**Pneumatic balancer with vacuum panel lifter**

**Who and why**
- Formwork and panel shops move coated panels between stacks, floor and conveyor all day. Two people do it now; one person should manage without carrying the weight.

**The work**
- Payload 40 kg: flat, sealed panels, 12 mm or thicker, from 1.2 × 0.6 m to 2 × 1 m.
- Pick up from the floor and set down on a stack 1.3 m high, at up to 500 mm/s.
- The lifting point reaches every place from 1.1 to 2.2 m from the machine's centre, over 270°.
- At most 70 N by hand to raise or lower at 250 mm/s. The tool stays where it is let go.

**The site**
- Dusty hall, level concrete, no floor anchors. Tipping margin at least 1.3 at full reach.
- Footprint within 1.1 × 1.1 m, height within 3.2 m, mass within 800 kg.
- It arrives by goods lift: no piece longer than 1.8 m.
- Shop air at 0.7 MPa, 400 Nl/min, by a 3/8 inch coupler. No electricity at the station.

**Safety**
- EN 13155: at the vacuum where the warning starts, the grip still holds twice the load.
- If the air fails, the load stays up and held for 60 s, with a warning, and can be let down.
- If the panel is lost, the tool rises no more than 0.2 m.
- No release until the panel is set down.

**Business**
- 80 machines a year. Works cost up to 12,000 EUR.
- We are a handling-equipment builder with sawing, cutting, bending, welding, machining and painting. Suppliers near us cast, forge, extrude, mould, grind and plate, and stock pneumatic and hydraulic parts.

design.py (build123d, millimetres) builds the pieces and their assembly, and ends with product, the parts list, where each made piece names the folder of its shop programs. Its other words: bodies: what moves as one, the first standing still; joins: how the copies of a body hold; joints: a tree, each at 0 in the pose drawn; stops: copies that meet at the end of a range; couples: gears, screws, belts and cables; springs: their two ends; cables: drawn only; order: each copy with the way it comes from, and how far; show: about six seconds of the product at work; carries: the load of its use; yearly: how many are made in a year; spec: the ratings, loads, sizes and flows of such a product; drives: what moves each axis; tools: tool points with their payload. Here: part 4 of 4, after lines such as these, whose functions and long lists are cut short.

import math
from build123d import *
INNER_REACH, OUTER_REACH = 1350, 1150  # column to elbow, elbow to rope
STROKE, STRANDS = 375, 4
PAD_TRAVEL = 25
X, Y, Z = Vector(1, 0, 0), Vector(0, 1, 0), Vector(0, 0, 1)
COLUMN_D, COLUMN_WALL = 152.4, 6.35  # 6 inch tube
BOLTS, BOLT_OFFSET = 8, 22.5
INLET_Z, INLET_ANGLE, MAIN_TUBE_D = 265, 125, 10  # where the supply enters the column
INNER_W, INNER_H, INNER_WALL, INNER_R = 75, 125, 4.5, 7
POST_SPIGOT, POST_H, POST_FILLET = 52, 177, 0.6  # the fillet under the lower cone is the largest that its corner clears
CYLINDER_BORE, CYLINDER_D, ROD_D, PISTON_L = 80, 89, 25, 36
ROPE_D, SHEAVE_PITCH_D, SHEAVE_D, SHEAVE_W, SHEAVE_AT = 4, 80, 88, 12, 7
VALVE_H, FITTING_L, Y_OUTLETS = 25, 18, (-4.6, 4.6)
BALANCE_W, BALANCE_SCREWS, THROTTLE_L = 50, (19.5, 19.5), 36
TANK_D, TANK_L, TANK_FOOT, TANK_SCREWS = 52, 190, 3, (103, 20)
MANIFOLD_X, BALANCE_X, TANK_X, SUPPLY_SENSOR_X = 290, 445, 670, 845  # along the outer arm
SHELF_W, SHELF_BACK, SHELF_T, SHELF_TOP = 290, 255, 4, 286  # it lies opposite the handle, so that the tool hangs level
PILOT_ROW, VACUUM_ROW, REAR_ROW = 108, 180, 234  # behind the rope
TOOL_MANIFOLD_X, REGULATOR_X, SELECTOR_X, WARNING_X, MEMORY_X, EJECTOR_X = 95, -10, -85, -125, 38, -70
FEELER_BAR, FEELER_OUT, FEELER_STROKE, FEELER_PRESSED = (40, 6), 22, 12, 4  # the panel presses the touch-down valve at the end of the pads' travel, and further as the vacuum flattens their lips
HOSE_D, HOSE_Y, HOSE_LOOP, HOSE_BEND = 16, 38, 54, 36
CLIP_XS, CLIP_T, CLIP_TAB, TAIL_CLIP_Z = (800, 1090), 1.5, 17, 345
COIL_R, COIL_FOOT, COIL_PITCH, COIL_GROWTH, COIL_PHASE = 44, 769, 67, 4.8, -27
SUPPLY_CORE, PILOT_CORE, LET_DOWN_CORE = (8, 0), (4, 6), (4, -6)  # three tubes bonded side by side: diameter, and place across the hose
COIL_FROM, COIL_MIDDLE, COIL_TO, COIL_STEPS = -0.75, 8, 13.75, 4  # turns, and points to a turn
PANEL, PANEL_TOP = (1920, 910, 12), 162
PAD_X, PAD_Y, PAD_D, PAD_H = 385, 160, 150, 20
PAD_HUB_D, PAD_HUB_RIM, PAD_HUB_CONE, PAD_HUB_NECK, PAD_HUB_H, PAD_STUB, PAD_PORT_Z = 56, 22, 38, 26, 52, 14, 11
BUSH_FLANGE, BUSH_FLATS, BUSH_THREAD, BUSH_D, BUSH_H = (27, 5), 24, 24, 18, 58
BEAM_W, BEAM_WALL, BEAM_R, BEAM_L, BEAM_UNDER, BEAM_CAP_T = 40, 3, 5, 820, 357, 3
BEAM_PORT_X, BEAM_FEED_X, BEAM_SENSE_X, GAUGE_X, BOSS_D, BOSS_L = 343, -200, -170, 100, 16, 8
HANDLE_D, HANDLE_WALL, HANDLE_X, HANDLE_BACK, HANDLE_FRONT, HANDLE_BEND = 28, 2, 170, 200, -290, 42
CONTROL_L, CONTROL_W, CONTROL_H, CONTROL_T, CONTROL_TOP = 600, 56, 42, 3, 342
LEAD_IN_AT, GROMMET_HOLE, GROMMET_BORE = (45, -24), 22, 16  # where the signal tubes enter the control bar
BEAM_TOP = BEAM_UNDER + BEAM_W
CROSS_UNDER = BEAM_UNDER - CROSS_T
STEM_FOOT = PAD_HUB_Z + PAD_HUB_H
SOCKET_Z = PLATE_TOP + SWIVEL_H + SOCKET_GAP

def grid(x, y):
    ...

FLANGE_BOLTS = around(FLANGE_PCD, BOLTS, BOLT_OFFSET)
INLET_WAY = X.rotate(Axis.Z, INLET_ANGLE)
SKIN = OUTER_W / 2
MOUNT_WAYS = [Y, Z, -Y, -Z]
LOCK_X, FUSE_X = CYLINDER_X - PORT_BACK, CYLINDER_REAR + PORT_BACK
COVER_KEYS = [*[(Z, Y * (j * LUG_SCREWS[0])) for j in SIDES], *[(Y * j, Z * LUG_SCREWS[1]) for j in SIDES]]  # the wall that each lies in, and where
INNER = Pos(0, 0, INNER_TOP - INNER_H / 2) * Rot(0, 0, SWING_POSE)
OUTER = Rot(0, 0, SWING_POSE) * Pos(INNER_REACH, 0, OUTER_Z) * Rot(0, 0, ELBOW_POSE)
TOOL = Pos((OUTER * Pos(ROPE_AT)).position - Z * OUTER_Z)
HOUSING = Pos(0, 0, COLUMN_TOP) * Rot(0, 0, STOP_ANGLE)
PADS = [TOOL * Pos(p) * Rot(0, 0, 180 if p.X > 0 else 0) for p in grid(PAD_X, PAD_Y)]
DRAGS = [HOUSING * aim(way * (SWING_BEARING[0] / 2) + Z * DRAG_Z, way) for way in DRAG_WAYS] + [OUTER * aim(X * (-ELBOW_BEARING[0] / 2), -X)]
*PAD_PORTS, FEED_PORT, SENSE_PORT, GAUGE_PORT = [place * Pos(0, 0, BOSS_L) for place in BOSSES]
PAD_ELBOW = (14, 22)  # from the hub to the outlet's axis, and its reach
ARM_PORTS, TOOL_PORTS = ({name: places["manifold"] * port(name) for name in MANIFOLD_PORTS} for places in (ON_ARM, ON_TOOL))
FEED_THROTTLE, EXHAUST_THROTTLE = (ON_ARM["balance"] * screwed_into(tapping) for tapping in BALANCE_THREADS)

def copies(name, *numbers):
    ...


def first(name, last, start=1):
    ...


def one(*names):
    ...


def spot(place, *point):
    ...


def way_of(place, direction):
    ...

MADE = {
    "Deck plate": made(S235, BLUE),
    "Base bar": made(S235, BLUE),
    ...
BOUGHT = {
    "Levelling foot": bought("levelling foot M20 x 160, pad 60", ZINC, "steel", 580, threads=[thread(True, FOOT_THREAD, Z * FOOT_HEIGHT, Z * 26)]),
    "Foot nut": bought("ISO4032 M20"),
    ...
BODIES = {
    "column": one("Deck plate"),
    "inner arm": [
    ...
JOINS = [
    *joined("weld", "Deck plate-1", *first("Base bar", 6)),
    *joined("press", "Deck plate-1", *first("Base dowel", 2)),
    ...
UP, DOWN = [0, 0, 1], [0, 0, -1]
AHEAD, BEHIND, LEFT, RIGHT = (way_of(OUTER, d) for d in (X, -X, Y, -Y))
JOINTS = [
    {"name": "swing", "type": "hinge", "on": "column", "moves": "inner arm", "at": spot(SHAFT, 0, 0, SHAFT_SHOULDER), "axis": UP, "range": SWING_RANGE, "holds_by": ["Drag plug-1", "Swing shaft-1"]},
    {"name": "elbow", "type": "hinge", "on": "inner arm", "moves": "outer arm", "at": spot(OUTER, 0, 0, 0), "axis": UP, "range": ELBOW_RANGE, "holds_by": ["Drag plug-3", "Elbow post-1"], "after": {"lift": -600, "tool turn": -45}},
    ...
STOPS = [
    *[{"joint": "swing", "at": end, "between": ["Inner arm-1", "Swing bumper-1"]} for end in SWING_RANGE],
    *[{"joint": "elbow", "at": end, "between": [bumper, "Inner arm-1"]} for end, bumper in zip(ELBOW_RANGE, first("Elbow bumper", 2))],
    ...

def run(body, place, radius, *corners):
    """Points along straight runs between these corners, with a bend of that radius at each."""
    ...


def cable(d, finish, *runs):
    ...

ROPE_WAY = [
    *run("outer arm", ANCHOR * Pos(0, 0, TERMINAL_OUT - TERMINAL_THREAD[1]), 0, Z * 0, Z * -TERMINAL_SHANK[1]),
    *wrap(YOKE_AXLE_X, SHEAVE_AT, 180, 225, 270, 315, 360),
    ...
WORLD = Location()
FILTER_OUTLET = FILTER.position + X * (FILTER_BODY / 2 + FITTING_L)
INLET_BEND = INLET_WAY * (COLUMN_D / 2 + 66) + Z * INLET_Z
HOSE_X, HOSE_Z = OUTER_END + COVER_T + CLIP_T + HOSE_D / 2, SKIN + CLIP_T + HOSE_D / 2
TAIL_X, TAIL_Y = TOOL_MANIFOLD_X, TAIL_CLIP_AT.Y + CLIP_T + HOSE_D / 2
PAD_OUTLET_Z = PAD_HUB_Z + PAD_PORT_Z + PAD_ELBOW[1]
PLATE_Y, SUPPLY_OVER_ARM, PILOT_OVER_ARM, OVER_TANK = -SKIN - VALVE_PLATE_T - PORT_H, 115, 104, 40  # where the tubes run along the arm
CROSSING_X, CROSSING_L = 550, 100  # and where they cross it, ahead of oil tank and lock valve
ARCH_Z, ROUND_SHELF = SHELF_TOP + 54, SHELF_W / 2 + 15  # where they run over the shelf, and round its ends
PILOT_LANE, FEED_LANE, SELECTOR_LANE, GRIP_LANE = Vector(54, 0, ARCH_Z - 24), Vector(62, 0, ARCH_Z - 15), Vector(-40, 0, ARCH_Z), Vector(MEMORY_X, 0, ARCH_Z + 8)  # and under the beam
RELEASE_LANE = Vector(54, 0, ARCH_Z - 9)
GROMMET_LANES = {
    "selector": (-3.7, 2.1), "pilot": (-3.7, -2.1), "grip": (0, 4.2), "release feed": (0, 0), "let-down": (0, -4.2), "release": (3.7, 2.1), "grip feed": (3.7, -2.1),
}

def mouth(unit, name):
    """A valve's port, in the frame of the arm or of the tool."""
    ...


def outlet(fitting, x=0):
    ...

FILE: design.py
def moved(point, x=None, y=None, z=None):
    """The same point, but for the coordinates that are given."""
    return Vector(*[old if new is None else new for old, new in zip(point, (x, y, z))])


def leave(start, **as_far_as):
    """Straight out of a port, to the first bend."""
    return [start, moved(start, **as_far_as)]


def arch(start, end):
    return [start, moved(start, z=ARCH_Z), moved(end, z=ARCH_Z), end]


def jog(start, end):
    """From a port that faces along X to one that faces it, a little aside."""
    step = X * math.copysign(9, end.X - start.X)
    return [start, start + step, end - step, end]


def dogleg(start, x, end):
    """Between two ports that face along X, by a run across at this x."""
    return [start, moved(start, x=x), moved(end, x=x), end]


def to_bar(start, lane, end):
    """Forward under the beam, and through the grommet in a lane of its own, to a button valve."""
    aside, above = GROMMET_LANES[lane]
    x, y, z = LEAD_IN_AT[0] + aside, end.Y, CONTROL_TOP + LEAD_IN_AT[1] + above
    under_beam = leave(start, y=-BEAM_W) if start.Y > 0 else [start]
    return [*under_beam, (x, HANDLE_FRONT + 60, z), (x, y, z), *jog(Vector(x + math.copysign(9, end.X - x), y, z), end)[1:]]


def arm_tube(d, *corners):
    return cable(d, "black plastic", run("outer arm", OUTER, 3 * d, *corners))


def tool_tube(d, *corners, finish="black plastic"):
    return cable(d, finish, run("tool", TOOL, 3 * d, *corners))


def coil_point(turns):
    """The coil's own weight opens its turns toward the top."""
    return Vector(COIL_R, 0, COIL_FOOT + COIL_PITCH * turns + COIL_GROWTH * turns**2).rotate(Axis.Z, COIL_PHASE + 360 * turns)


def coil_mark(turns, aside):
    point, downward = coil_point(turns), (coil_point(turns - 0.01) - coil_point(turns + 0.01)).normalized()
    below = moved(point, z=0).normalized().cross(downward)
    return ["outer arm" if turns > COIL_MIDDLE else "hook", spot(TOOL, point + below * aside), list(downward)]


def over_arm(start, high, core):
    """Up from a valve, forward beside the oil tank, and across the arm to the core's place in the hose."""
    y = HOSE_Y + core[1]
    return [*leave(start, z=high), moved(start, x=CROSSING_X, z=high), (CROSSING_X + CROSSING_L, y, high), (CROSSING_X + 2 * CROSSING_L, y, HOSE_Z)]


def coil_core(core, head, tail):
    """One tube of the coiled hose: from its valve along the arm, down the coil, and through the tool's clip to its port."""
    d, aside = core
    y, x = HOSE_Y + aside, TAIL_X - aside
    along_arm = run("outer arm", OUTER, 3 * d, *head, (CLIP_XS[0], y, HOSE_Z))
    over_tip = run("outer arm", OUTER, HOSE_BEND, (CLIP_XS[1] - 20, y, HOSE_Z), (CLIP_XS[1] + 20, y, HOSE_Z), (HOSE_X, y, HOSE_Z + HOSE_LOOP), (HOSE_X, y, -SKIN))
    turns = [coil_mark(COIL_TO - k / COIL_STEPS, aside) for k in range(round((COIL_TO - COIL_FROM) * COIL_STEPS) + 1)]
    bow = ["tool", spot(TOOL, x - 16, TAIL_Y, SOCKET_Z + 80), DOWN]
    return cable(d, "white plastic", along_arm, over_tip, turns, [bow], run("tool", TOOL, 3 * d, (x, TAIL_Y, BEAM_TOP), *tail))


def pad_tube(pad, beam_port):
    start = Vector(math.copysign(PAD_X - PAD_HUB_D / 2 - PAD_ELBOW[0], pad.X), pad.Y, PAD_OUTLET_Z)
    return {"d": 8, "finish": "clear", "through": [["pads", spot(TOOL, start), UP], ["tool", spot(TOOL, outlet(beam_port)), way_of(beam_port, -Z)]]}


def under_arm(start, drop, end):
    """From the arm's Y fitting along the valves' lower edge."""
    return [start, moved(start, z=-drop), (MANIFOLD_X + 50, PLATE_Y, -drop), (MANIFOLD_X + 100, PLATE_Y, 17 - drop), (end.X - 60, PLATE_Y, 17 - drop), end - X * 15, end]


# The machine is all-air: it has no electric supply, motor, encoder or board. Every valve vents through a silencer of its own.
# Supply: shop air at 0.7 MPa, 400 Nl/min at most, by the shut-off valve and the filter regulator (set to 0.65 MPa). One 10 mm tube without a joint runs
#   through gland, column, swing shaft, inner arm and elbow post to the arm's manifold, which keeps 0.62 MPa at full flow.
# Lift: manifold, feed throttle, balance valve, lock valve and cylinder, by 8 mm tube; no lifting air passes the coil. The throttles hold a rated load to
#   500 mm/s upward and 350 mm/s downward. Tool and 40 kg weigh 610 N and float at 0.54 MPa; 50 N by hand moves them, and the oil adds 10 N at 250 mm/s, 38 N at 500.
# Coil: an 8 x 5 tube feeds the tool's manifold (0.63 MPa with the ejector running), a 4 mm tube brings the balance valve's pilot back, and a second one,
#   the let-down line, brings the cylinder's own air down from behind the lock valve's seat. It has 0.2 to 0.54 MPa as long as anything hangs, with or without supply.
# Pilot: the vacuum sensing valve selects the load regulator (set to the panel, 0.6 MPa at most) beyond -45 kPa, and otherwise the preset regulator
#   (the empty tool, 0.19 MPa). Both make up for leaks all the time.
# Lowering: the button works three valves. One vents the pilot, so that the tool sinks and seats all four pads; one vents the let-down line, which
#   needs no supply and passes the lock valve by (100 mm/s); one gives the manifold's air to the release button.
# Grip: its button sets the memory valve, which feeds the ejector; that empties the beam and, by four 8 mm tubes, the pads. 4 x 650 N hold a 40 kg panel.
#   The vacuum's only ways out are the ejector's check valve and the shut blow-off valve; pads and beam are tested to leak 0.2 Nl/min at most.
# Release: lowering valve, release button and touch-down valve lie in series, from the manifold to two pilots that take no air: with all three open, 0.63 MPa
#   resets the memory valve and opens the blow-off valve, which lets the manifold's air into the pads. The touch-down valve opens when the tool's
#   weight rests on a panel that is set down, and pushes the pads in; a hanging panel holds them out.
# Alarm: let-down line, check valve, alarm tank, arming valve, warning valve, whistle. The memory valve's two outputs set and reset the arming valve, which
#   stays as it is without air. Short of -60 kPa the whistle sounds, first from the tank and then on the cylinder's air, 25 to 40 Nl/min, until the panel has landed.
# Failing vacuum: with supply, the balance valve makes up the whistle's air; short of -45 kPa the pilot falls to the preset, and the panel sinks while it
#   is still held (it would drop at -10 kPa).
# Failing supply, and stop by the shut-off valve: under 0.56 MPa, before the load can sink, the supply sensing valve vents the lock valve's pilot and
#   sounds the arm's whistle from the reserve tank. The load hangs on trapped air, and the lowering button lets it down. Short of -60 kPa the tool's whistle
#   empties the cylinder by itself, and lands the panel at 95 mm/s, in 16 s from the top.
# Lost load: at 660 mm/s of rope the recoil fuse shuts, and the piston stands on the trapped oil (0.5 MPa). After all 40 kg at once the tool reaches
#   1 m/s and rises 0.1 m. The fuse opens again when the pilot has fallen to the preset.
CABLES = [
    {"d": ROPE_D, "finish": "steel", "through": ROPE_WAY},
    cable(MAIN_TUBE_D, "black plastic",
          run("column", WORLD, 32, FILTER_OUTLET, FILTER_OUTLET + X * 34, FILTER_OUTLET + (34, 0, -150), (0, COLUMN_D, INLET_Z + 45), INLET_BEND, Z * INLET_Z, Z * 2000),
          run("inner arm", INNER, 31, Z * -400, Z * 0, X * INNER_REACH, (INNER_REACH, 0, INNER_H / 2 + POST_H)),
          run("outer arm", OUTER, 40, Z * 95, Z * 150, (90, PLATE_Y, 150), (200, PLATE_Y, 0), outlet(ARM_PORTS["in"]))),
    arm_tube(8, outlet(ARM_PORTS["out"]), (FEED_THROTTLE * Pos(0, 0, THROTTLE_L)).position),
    arm_tube(8, mouth("balance", "out"), (LOCK_X, PLATE_Y, 0), moved(mouth("lock", "in"), y=PLATE_Y), mouth("lock", "in")),
    arm_tube(4, *under_arm(outlet(ARM_PORTS["right"], Y_OUTLETS[1]), 48, mouth("tank", "in"))),
    arm_tube(4, *under_arm(outlet(ARM_PORTS["right"], Y_OUTLETS[0]), 53, mouth("sensor", "pilot"))),
    arm_tube(4, *jog(mouth("tank", "out"), mouth("sensor", "in"))),
    arm_tube(4, mouth("sensor", "out"), mouth("sensor", "out") - X * 20, *[(TANK_X + i * TANK_L / 2, PLATE_Y, OVER_TANK) for i in (1, -1)], moved(mouth("lock", "pilot"), y=PLATE_Y), mouth("lock", "pilot")),
    coil_core(SUPPLY_CORE, over_arm(outlet(ARM_PORTS["left"]), SUPPLY_OVER_ARM, SUPPLY_CORE), leave(outlet(TOOL_PORTS["in"]), y=TAIL_Y)[::-1]),
    coil_core(PILOT_CORE, over_arm(mouth("balance", "pilot"), PILOT_OVER_ARM, PILOT_CORE),
              [(TAIL_X - PILOT_CORE[1], TAIL_Y, PILOT_LANE.Z), *to_bar(PILOT_LANE + Y * TAIL_Y, "pilot", mouth("lowering", "out"))]),
    coil_core(LET_DOWN_CORE, [*leave(mouth("lock", "let-down"), x=CROSSING_X), (CROSSING_X + CROSSING_L, HOSE_Y + LET_DOWN_CORE[1], HOSE_Z)],
              dogleg(Vector(TAIL_X - LET_DOWN_CORE[1], TAIL_Y, PILOT_LANE.Z), ROUND_SHELF, mouth("alarm tank", "in"))),
    tool_tube(4, *to_bar(mouth("alarm tank", "in tee"), "let-down", mouth("lowering", "let-down"))),
    tool_tube(4, *leave(mouth("alarm tank", "out"), x=-ROUND_SHELF), moved(mouth("alarm tank", "out"), x=-ROUND_SHELF, y=REAR_ROW), *leave(mouth("arming", "in"), x=-ROUND_SHELF)[::-1]),
    tool_tube(4, *arch(mouth("arming", "out"), mouth("warning", "in"))),
    tool_tube(4, *arch(mouth("ejector", "in tee"), mouth("arming", "set"))),
    tool_tube(4, *dogleg(mouth("memory", "idle"), REGULATOR_X, mouth("arming", "reset"))),
    *[tool_tube(4, *jog(outlet(TOOL_PORTS["left"], x), mouth(unit, "in"))) for unit, x in zip(("load", "preset"), Y_OUTLETS)],
    *[tool_tube(4, mouth(unit, "out"), mouth("selector", unit)) for unit in ("load", "preset")],
    tool_tube(4, *leave(mouth("selector", "out"), z=SELECTOR_LANE.Z), *to_bar(SELECTOR_LANE + Y * BEAM_W, "selector", mouth("lowering", "in"))),
    *[tool_tube(4, *leave(start, x=x), moved(start, x=x, z=lane.Z), *to_bar(lane + Y * 2 * TAIL_Y, name, end)) for start, x, lane, name, end in (
        (outlet(TOOL_PORTS["right"], Y_OUTLETS[0]), SHELF_W / 2, FEED_LANE, "grip feed", mouth("grip", "in")),
        (outlet(TOOL_PORTS["right"], Y_OUTLETS[1]), SHELF_W / 2, RELEASE_LANE, "release feed", mouth("lowering", "feed")),
    )],
    tool_tube(4, mouth("memory", "set"), *to_bar(moved(mouth("memory", "set"), z=GRIP_LANE.Z), "grip", mouth("grip", "out"))),
    tool_tube(8, *leave(outlet(TOOL_PORTS["out"]), y=VACUUM_ROW), mouth("memory", "in")),
    tool_tube(8, mouth("memory", "out"), mouth("ejector", "in")),
    tool_tube(4, *leave(mouth("lowering", "pressed"), x=LEAD_IN_AT[0]), *leave(mouth("release", "in"), x=85)[::-1]),
    tool_tube(4, *leave(mouth("feeler", "in"), y=-70), (95, -180, SHELF_TOP), *to_bar(Vector(75, -205, FEED_LANE.Z), "release", mouth("release", "out"))),
    tool_tube(4, mouth("feeler", "out"), *arch(moved(mouth("feeler", "out"), x=mouth("memory", "reset").X), mouth("memory", "reset"))),
    tool_tube(4, *arch(mouth("memory", "reset tee"), mouth("blow-off", "pilot"))),
    tool_tube(4, *dogleg(mouth("memory", "in tee"), SHELF_W / 2 - 40, mouth("blow-off", "in"))),
    tool_tube(4, *arch(mouth("blow-off", "out"), mouth("ejector", "blow-off"))),
    *[tool_tube(4, *leave(outlet(SENSE_PORT, x), y=mouth(unit, "pilot").Y), *leave(mouth(unit, "pilot"), z=SENSE_PORT.position.Z)[::-1]) for unit, x in zip(("selector", "warning"), Y_OUTLETS)],
    tool_tube(8, *leave(mouth("ejector", "vacuum"), x=BEAM_FEED_X), outlet(FEED_PORT) + Y * 50, outlet(FEED_PORT), finish="clear"),
    *map(pad_tube, grid(PAD_X, PAD_Y), PAD_PORTS),
]


def put(names, way=None, travel=None, **more):
    step = {"put": [names] if isinstance(names, str) else list(names), **more}
    return step if way is None else {**step, "from": list(way), "travel": travel}


def group(name, way, travel, *steps):
    return [{"group": name, "steps": list(steps)}, put("@" + name, way, travel)]


def ring_pair(cup, cone, n):
    return [f"{cup}-{n}", f"{cone}-{n}"]


def flange_steps(start):
    return [put(f"Flange screw-{n}", path=[[0, 0, -55], list(p)]) for n, p in enumerate(FLANGE_BOLTS, start)]


def sheave_steps(n, spacer, way, travel):
    """Two sheaves go in together, with the spacer between their inner rings."""
    bearing, other = (ring_pair("Sheave bearing outer ring", "Sheave bearing inner ring", k) for k in (n, n + 1))
    return group(
        f"sheave pair {n}", way, travel, put(f"Sheave-{n}"), put(bearing, RIGHT, 20), put(f"Sheave spacer-{spacer}", LEFT, 15),
        *group(f"sheave {n + 1}", LEFT, 15, put(f"Sheave-{n + 1}"), put(other, LEFT, 20)),
    )


def drag_steps(n, outward, inward):
    return group(f"drag {n}", outward, 50, put(f"Drag screw-{n}"), put(f"Drag nut-{n}", inward, 50), put(f"Drag spring-{n}", inward, 50), put(f"Drag plug-{n}", inward, 25))


def pad_steps(n):
    outward = [1 if n < 3 else -1, 0, 0]
    return group(f"pad {n}", DOWN, 230, put(f"Pad hub-{n}"), put(f"Pad seal-{n}", DOWN, 20), put(f"Suction pad-{n}", DOWN, 30), put(f"Pad elbow-{n}", outward, 20), put(f"Pad stem-{n}", UP, 30), put(f"Pad spring-{n}", UP, 210))


EAST, WEST, NORTH, SOUTH = [1, 0, 0], [-1, 0, 0], [0, 1, 0], [0, -1, 0]
ORDER = [
    put("Deck plate-1"), put(first("Base bar", 6), DOWN, 60),
    *[step for n in (1, 2, 3, 4) for step in group(f"foot {n}", DOWN, 60, put(f"Levelling foot-{n}"), put(f"Foot nut-{n}", UP, 60))],
    put(first("Base dowel", 2), UP, 30),
    *group("lower column", UP, 40, put("Lower column-1"), put("Foot flange-1", DOWN, 30), put("Column flange-1", UP, 30), put("Filter bracket-1", NORTH, 20), put("Inlet gland-1", INLET_WAY, 30)),
    put(first("Base screw", 8), UP, 50),
    *group("upper column", UP, 20, put("Upper column-1"), put("Socket flange-1", DOWN, 30), put("Column flange-2", UP, 30)),
    *flange_steps(1),
    *group("filter", DOWN, 70, put("Filter regulator-1"), put("Shut-off valve-1", WEST, 20)), put("Filter ring nut-1", UP, 60),
    *group(
        "swing", UP, 20,
        put("Swing housing-1"), put("Stop post-1", way_of(HOUSING, X), 30), put("Swing bumper-1", UP, 120),
        put("Swing bearing cup-1", DOWN, 70), put("Swing bearing cup-2", UP, 50), put("Swing bearing cone-2", UP, 50), put("Swing seal-1", UP, 20),
        *group("inner arm", UP, 260, put("Inner arm-1"), put("Swing shaft-1", DOWN, 140), put("Elbow post-1", UP, 140),
               put("Inner arm cap-1", way_of(INNER, -X), 10), put("Inner arm cap-2", way_of(INNER, X), 10)),
        put("Swing bearing cone-1", DOWN, 70), put("Grease ring-1", DOWN, 50), put("Swing tab washer-1", DOWN, 50), put("Swing lock nut-1", DOWN, 50),
    ),
    *flange_steps(1 + BOLTS), put("Shaft plug-1", UP, 20), put("Shaft plug-2", DOWN, 20), put("Hand hole plug-1", UP, 15),
    *group(
        "outer arm", UP, 180,
        put("Outer arm-1"), put("Elbow hub-1", UP, 140), put("Tail cap-1", BEHIND, 10), put("Valve plate-1", RIGHT, 10), put("Stop block-1", RIGHT, 10), put("Stop block-2", LEFT, 10),
        put(first("Stop pin", 2), UP, 175), put(first("Elbow bumper", 2), DOWN, 120),
        put("Elbow bearing cup-1", DOWN, 40), put("Elbow bearing cup-2", UP, 40), put("Elbow bearing cone-1", DOWN, 40), put("Elbow seal-1", DOWN, 20),
        *group(
            "lift unit", AHEAD, 1130,
            put(one("Lift cylinder", "Piston rod")), put("Cylinder flange-1", AHEAD, 410), put(first("Cylinder screw", 4), AHEAD, 30),
            put("Guide plate-1", AHEAD, 20), put("Yoke-1", AHEAD, 20), put("Rod screw-1", AHEAD, 130), put(first("Guide screw", 2), path=[way_of(OUTER, X * -25), [0, 0, 70]]),
            put("Sheave spacer-1", UP, 40), *sheave_steps(1, 2, UP, 80), put("Sheave spacer-3", UP, 70),
            put("Yoke axle-1", LEFT, 80), put("Axle clip-1", UP, 40),
        ),
        *[put(f"Mount screw-{n}", way_of(OUTER, way), 20) for n, way in enumerate(MOUNT_WAYS, 1)],
        put("Recoil fuse-1", UP, 30), put("Fairlead-1", DOWN, 10), put(first("Fairlead screw", 2), DOWN, 15),
        put("Tip spacer-1", AHEAD, 80), *sheave_steps(3, 4, AHEAD, 110),
        put("Tip axle-1", RIGHT, 130), put("Axle washer-1", LEFT, 30), put("Axle nut-1", LEFT, 30),
        # The rope is reeved here, and renewed in the same way with the block in place: rod fully out, end cover and reeving covers off. Its bare end goes in at
        # the tip, along the floor and out of the lower window; up behind the first yoke sheave (9 mm from groove to web) and out of the upper window; forward,
        # and round the return sheave in the open tip; behind the second yoke sheave as before; over the exit sheave and down through the fairlead. The stud stays outside.
        *group("anchor", AHEAD, 70, put("Rope terminal-1"), put("Terminal nut-1", AHEAD, 55), put("End cover-1", AHEAD, 65),
               *[put(name, AHEAD, 35) for name in ("Terminal washer-1", *first("Terminal nut", 3, 2))]),
        *[put(f"End cover screw-{n}", way_of(OUTER, way), 20) for n, (way, aside) in enumerate(COVER_KEYS, 1)], put(first("Hatch cover", 2), LEFT, 10), put(first("Hatch screw", 12), LEFT, 15),
        put("Reeving cover-1", DOWN, 10), put(first("Reeving cover screw", 2), DOWN, 15), put("Reeving cover-2", UP, 10), put(first("Reeving cover screw", 4, 3), UP, 15),
        *group("oil hose", AHEAD, 35, put("Oil hose-1"), put("Hose clamp-1", BEHIND, 25), put("Hose clamp-2", AHEAD, 25)),
        put("Oil tank-1", path=[way_of(OUTER, X * 28), [0, 0, 100]]), put(first("Oil tank screw", 4), UP, 15), put("Lock valve-1", UP, 30),
    ),
    put("Elbow bearing cone-2", UP, 60), put("Elbow tab washer-1", UP, 40), put("Elbow lock nut-1", UP, 40),
    put("Cap ring-1", UP, 25), put("Hub cap-1", UP, 30),
    *[step for n, place in enumerate(DRAGS, 1) for step in drag_steps(n, way_of(place, Z), way_of(place, -Z))],
    *group("arm manifold", RIGHT, 20, put("Supply manifold-1"), put("Supply fitting-1", BEHIND, 15), put("Tube fitting-1", AHEAD, 15), put("Tube fitting-2", UP, 15), put("Y fitting-1", DOWN, 15)),
    *group("balance", RIGHT, 20, put("Balance valve-1"), put("Feed throttle-1", BEHIND, 15), put("Exhaust throttle-1", UP, 15)),
    *group("supply sensor", RIGHT, 20, put("Supply sensing valve-1"), put("Whistle-1", AHEAD, 15)),
    put(first("Valve screw", 6), RIGHT, 40), put("Reserve tank-1", RIGHT, 20), put(first("Tank screw", 2), RIGHT, 15),
    put(first("Hose clip", 2), UP, 15), put(first("Clip screw", 2), UP, 15), put("Hose clip-3", AHEAD, 15), put("Clip screw-3", AHEAD, 15),
    # The rope's bare end passes the coil and the socket, and takes its stop at working height.
    *group("rope end", DOWN, 20, put("Rope socket-1"), put("Rope sleeve-1", DOWN, 130)),

    *group(
        "tool", DOWN, 45,
        put("Main beam-1"), put("Beam cap-1", WEST, 10), put("Beam cap-2", EAST, 10), put("Hanger plate-1", UP, 10), put("Valve shelf-1", NORTH, 10), put("Feeler bracket-1", DOWN, 10),
        put(copies("Port boss", 1, 3, 7), SOUTH, 10), put(copies("Port boss", 2, 4, 5, 6), NORTH, 10),
        put([*copies("Tube fitting", 5, 7), "Vacuum gauge-1"], SOUTH, 15), put([*copies("Tube fitting", 6, 8, 9), "Y fitting-3"], NORTH, 15),
        *group("swivel", UP, 15, put("Swivel housing-1"), put("Swivel bush-1", UP, 40),
               put(one("Thrust bearing shaft washer", "Thrust bearing housing washer"), DOWN, 90), put("Swivel spindle-1", DOWN, 150)),
        put(first("Swivel screw", 4), UP, 40),
        put("Hose clip-4", NORTH, 15), put("Clip screw-4", NORTH, 15),
        *group("tool manifold", UP, 30, put("Supply manifold-2"), put("Tube fitting-3", SOUTH, 15), put("Tube fitting-4", NORTH, 15), put("Y fitting-2", WEST, 15), put("Y fitting-4", EAST, 15)),
        *group("warning", UP, 30, put("Warning valve-1"), put("Whistle-2", SOUTH, 15)),
        put(one("Load regulator", "Preset regulator", "Vacuum sensing valve", "Memory valve", "Ejector", "Blow-off valve", "Arming valve"), UP, 30), put(first("Valve screw", 24, 7), UP, 40),
        put("Alarm tank-1", DOWN, 20), put(first("Tank screw", 4, 3), DOWN, 15),
        put(one("Touch-down valve", "Touch-down plunger"), SOUTH, 20), put(first("Valve screw", 26, 25), SOUTH, 40),
        put(first("Cross bar", 2), DOWN, 15), put(first("Clamp plate", 2), UP, 15), put(first("Cross bar screw", 4), UP, 70),
        put(first("Stem bush", 4), DOWN, 70), put(first("Bush nut", 4), UP, 60),
        *[step for n in (1, 2, 3, 4) for step in pad_steps(n)], put(first("Stem washer", 4), UP, 40), put(first("Stem nut", 4), UP, 40),
        put(first("Clamp saddle", 4), UP, 30), put(first("Saddle screw", 4), UP, 35),
        *group(
            "handle", UP, 330,
            put("Cross tube-1"), put("Tube collar-1", WEST, 130), put("Handle corner-1", WEST, 40), put("Handle corner-2", EAST, 40),
            put(first("Handle tube", 2), SOUTH, 40), put(first("Tube plug", 2), DOWN, 30),
            *group("controls", DOWN, 20, put("Control bar-1"), put("Tube grommet-1", NORTH, 10), put(first("Button valve", 2), path=[[0, 24, 0], [0, 0, -45]]), put("Lowering valve-1", DOWN, 70),
                   put(one("Button nut", "Button guard"), SOUTH, 25), put("Button guard-2", UP, 25), put(first("Grip post", 2), UP, 15), put(copies("Control bar screw", 3, 4), DOWN, 45), put(first("Hand grip", 2), UP, 120)),
            put(first("Control bar screw", 2), DOWN, 45),
        ),
        put(first("Clamp cap", 4), UP, 30), put(first("Clamp screw", 8), UP, 45),
    ),
    put("Socket bolt-1", WEST, 55), put("Socket nut-1", EAST, 20), put("Panel-1", DOWN, 20),
]

SETTING, PILOT_LIMIT = 0.65, 0.6  # MPa at the filter regulator, and the most that the load regulator gives
SHEAVE_PASSES, SEALS_PASS = 0.98, 0.97  # a sheave on a ball bearing, and a low-friction cylinder with an oil-tight piston
EFFICIENCY = SEALS_PASS * SHEAVE_PASSES * STRANDS / sum(SHEAVE_PASSES**-k for k in range(STRANDS))
PISTON_AREA = math.pi / 4 * (CYLINDER_BORE**2 - ROD_D**2)
RATED_PULL, PEAK_PULL = (math.floor(PISTON_AREA * pressure * EFFICIENCY / STRANDS) for pressure in (PILOT_LIMIT, SETTING))

product = {
    "name": "Pneumatic balancer with vacuum panel lifter",
    "yearly": 80,
    "pieces": {**{name: {"folder": name.lower().replace(" ", "_"), **facts} for name, facts in MADE.items()}, **BOUGHT},
    "bodies": BODIES,
    "joins": JOINS,
    "joints": JOINTS,
    "stops": STOPS,
    "couples": [{"follows": "piston", "drive": "lift", "ratio": -1 / STRANDS, "cable": True}],
    "springs": [
        {"copy": f"Pad spring-{n}", "from": ["pads", spot(place, 0, 0, STEM_FOOT)], "to": ["tool", spot(place, 0, 0, CROSS_UNDER - BUSH_FLANGE[1])]}
        for n, place in enumerate(PADS, 1)
    ],
    "cables": CABLES,
    # The brakes are the lock valve, which traps the cylinder's air, and the recoil fuse, which traps its oil
    "drives": [{"joint": "lift", "by": ["Lift cylinder-1", "Piston rod-1"], "rated": RATED_PULL, "peak": PEAK_PULL, "speed": 500, "brake": True}],
    "tools": [{"on": "Main beam-1", "at": spot(TOOL, 0, 0, PANEL_TOP), "payload_kg": 40}],
    "carries": [{"on": first("Suction pad", 4), "newtons": 400}],
    "order": ORDER,
    "show": [
        {"move": {"lift": PAD_TRAVEL, "pad float": PAD_TRAVEL, "feeler": FEELER_PRESSED}, "seconds": 0.5},
        {"move": {"lift": 0, "pad float": 0, "feeler": 0}, "seconds": 0.3},
        {"move": {"lift": -760}, "seconds": 1.6},
        {"move": {"swing": 55, "elbow": 45, "tool turn": -60}, "seconds": 2},
        {"move": {"swing": 0, "elbow": 0, "tool turn": 0, "lift": -400}, "seconds": 1.7},
        {"move": {"lift": 0}, "seconds": 0.9},
    ],
    "spec": {
        "grams": 650000,
        "work": [{"drive": "piston", "by": "fluid", "out": "lift", "travel": STRANDS * STROKE, "newtons": 610, "rated": round(PISTON_AREA * PILOT_LIMIT)}],
        "flows": [
            {"of": "air", "bar": 7, "in": spot(OUTER * ARM_PORTS["in"], 0, 0, FITTING_L - 3), "out": spot(OUTER * ARM_PORTS["out"], 0, 0, FITTING_L - 3), "bore": 4},
            {"of": "vacuum", "bar": 0.75, "in": spot(PADS[0], 0, 0, PANEL_TOP + 2), "out": spot(PADS[0], PAD_HUB_D / 2 + PAD_ELBOW[0], 0, PAD_OUTLET_Z - 3), "bore": 4},
        ],
    },
}
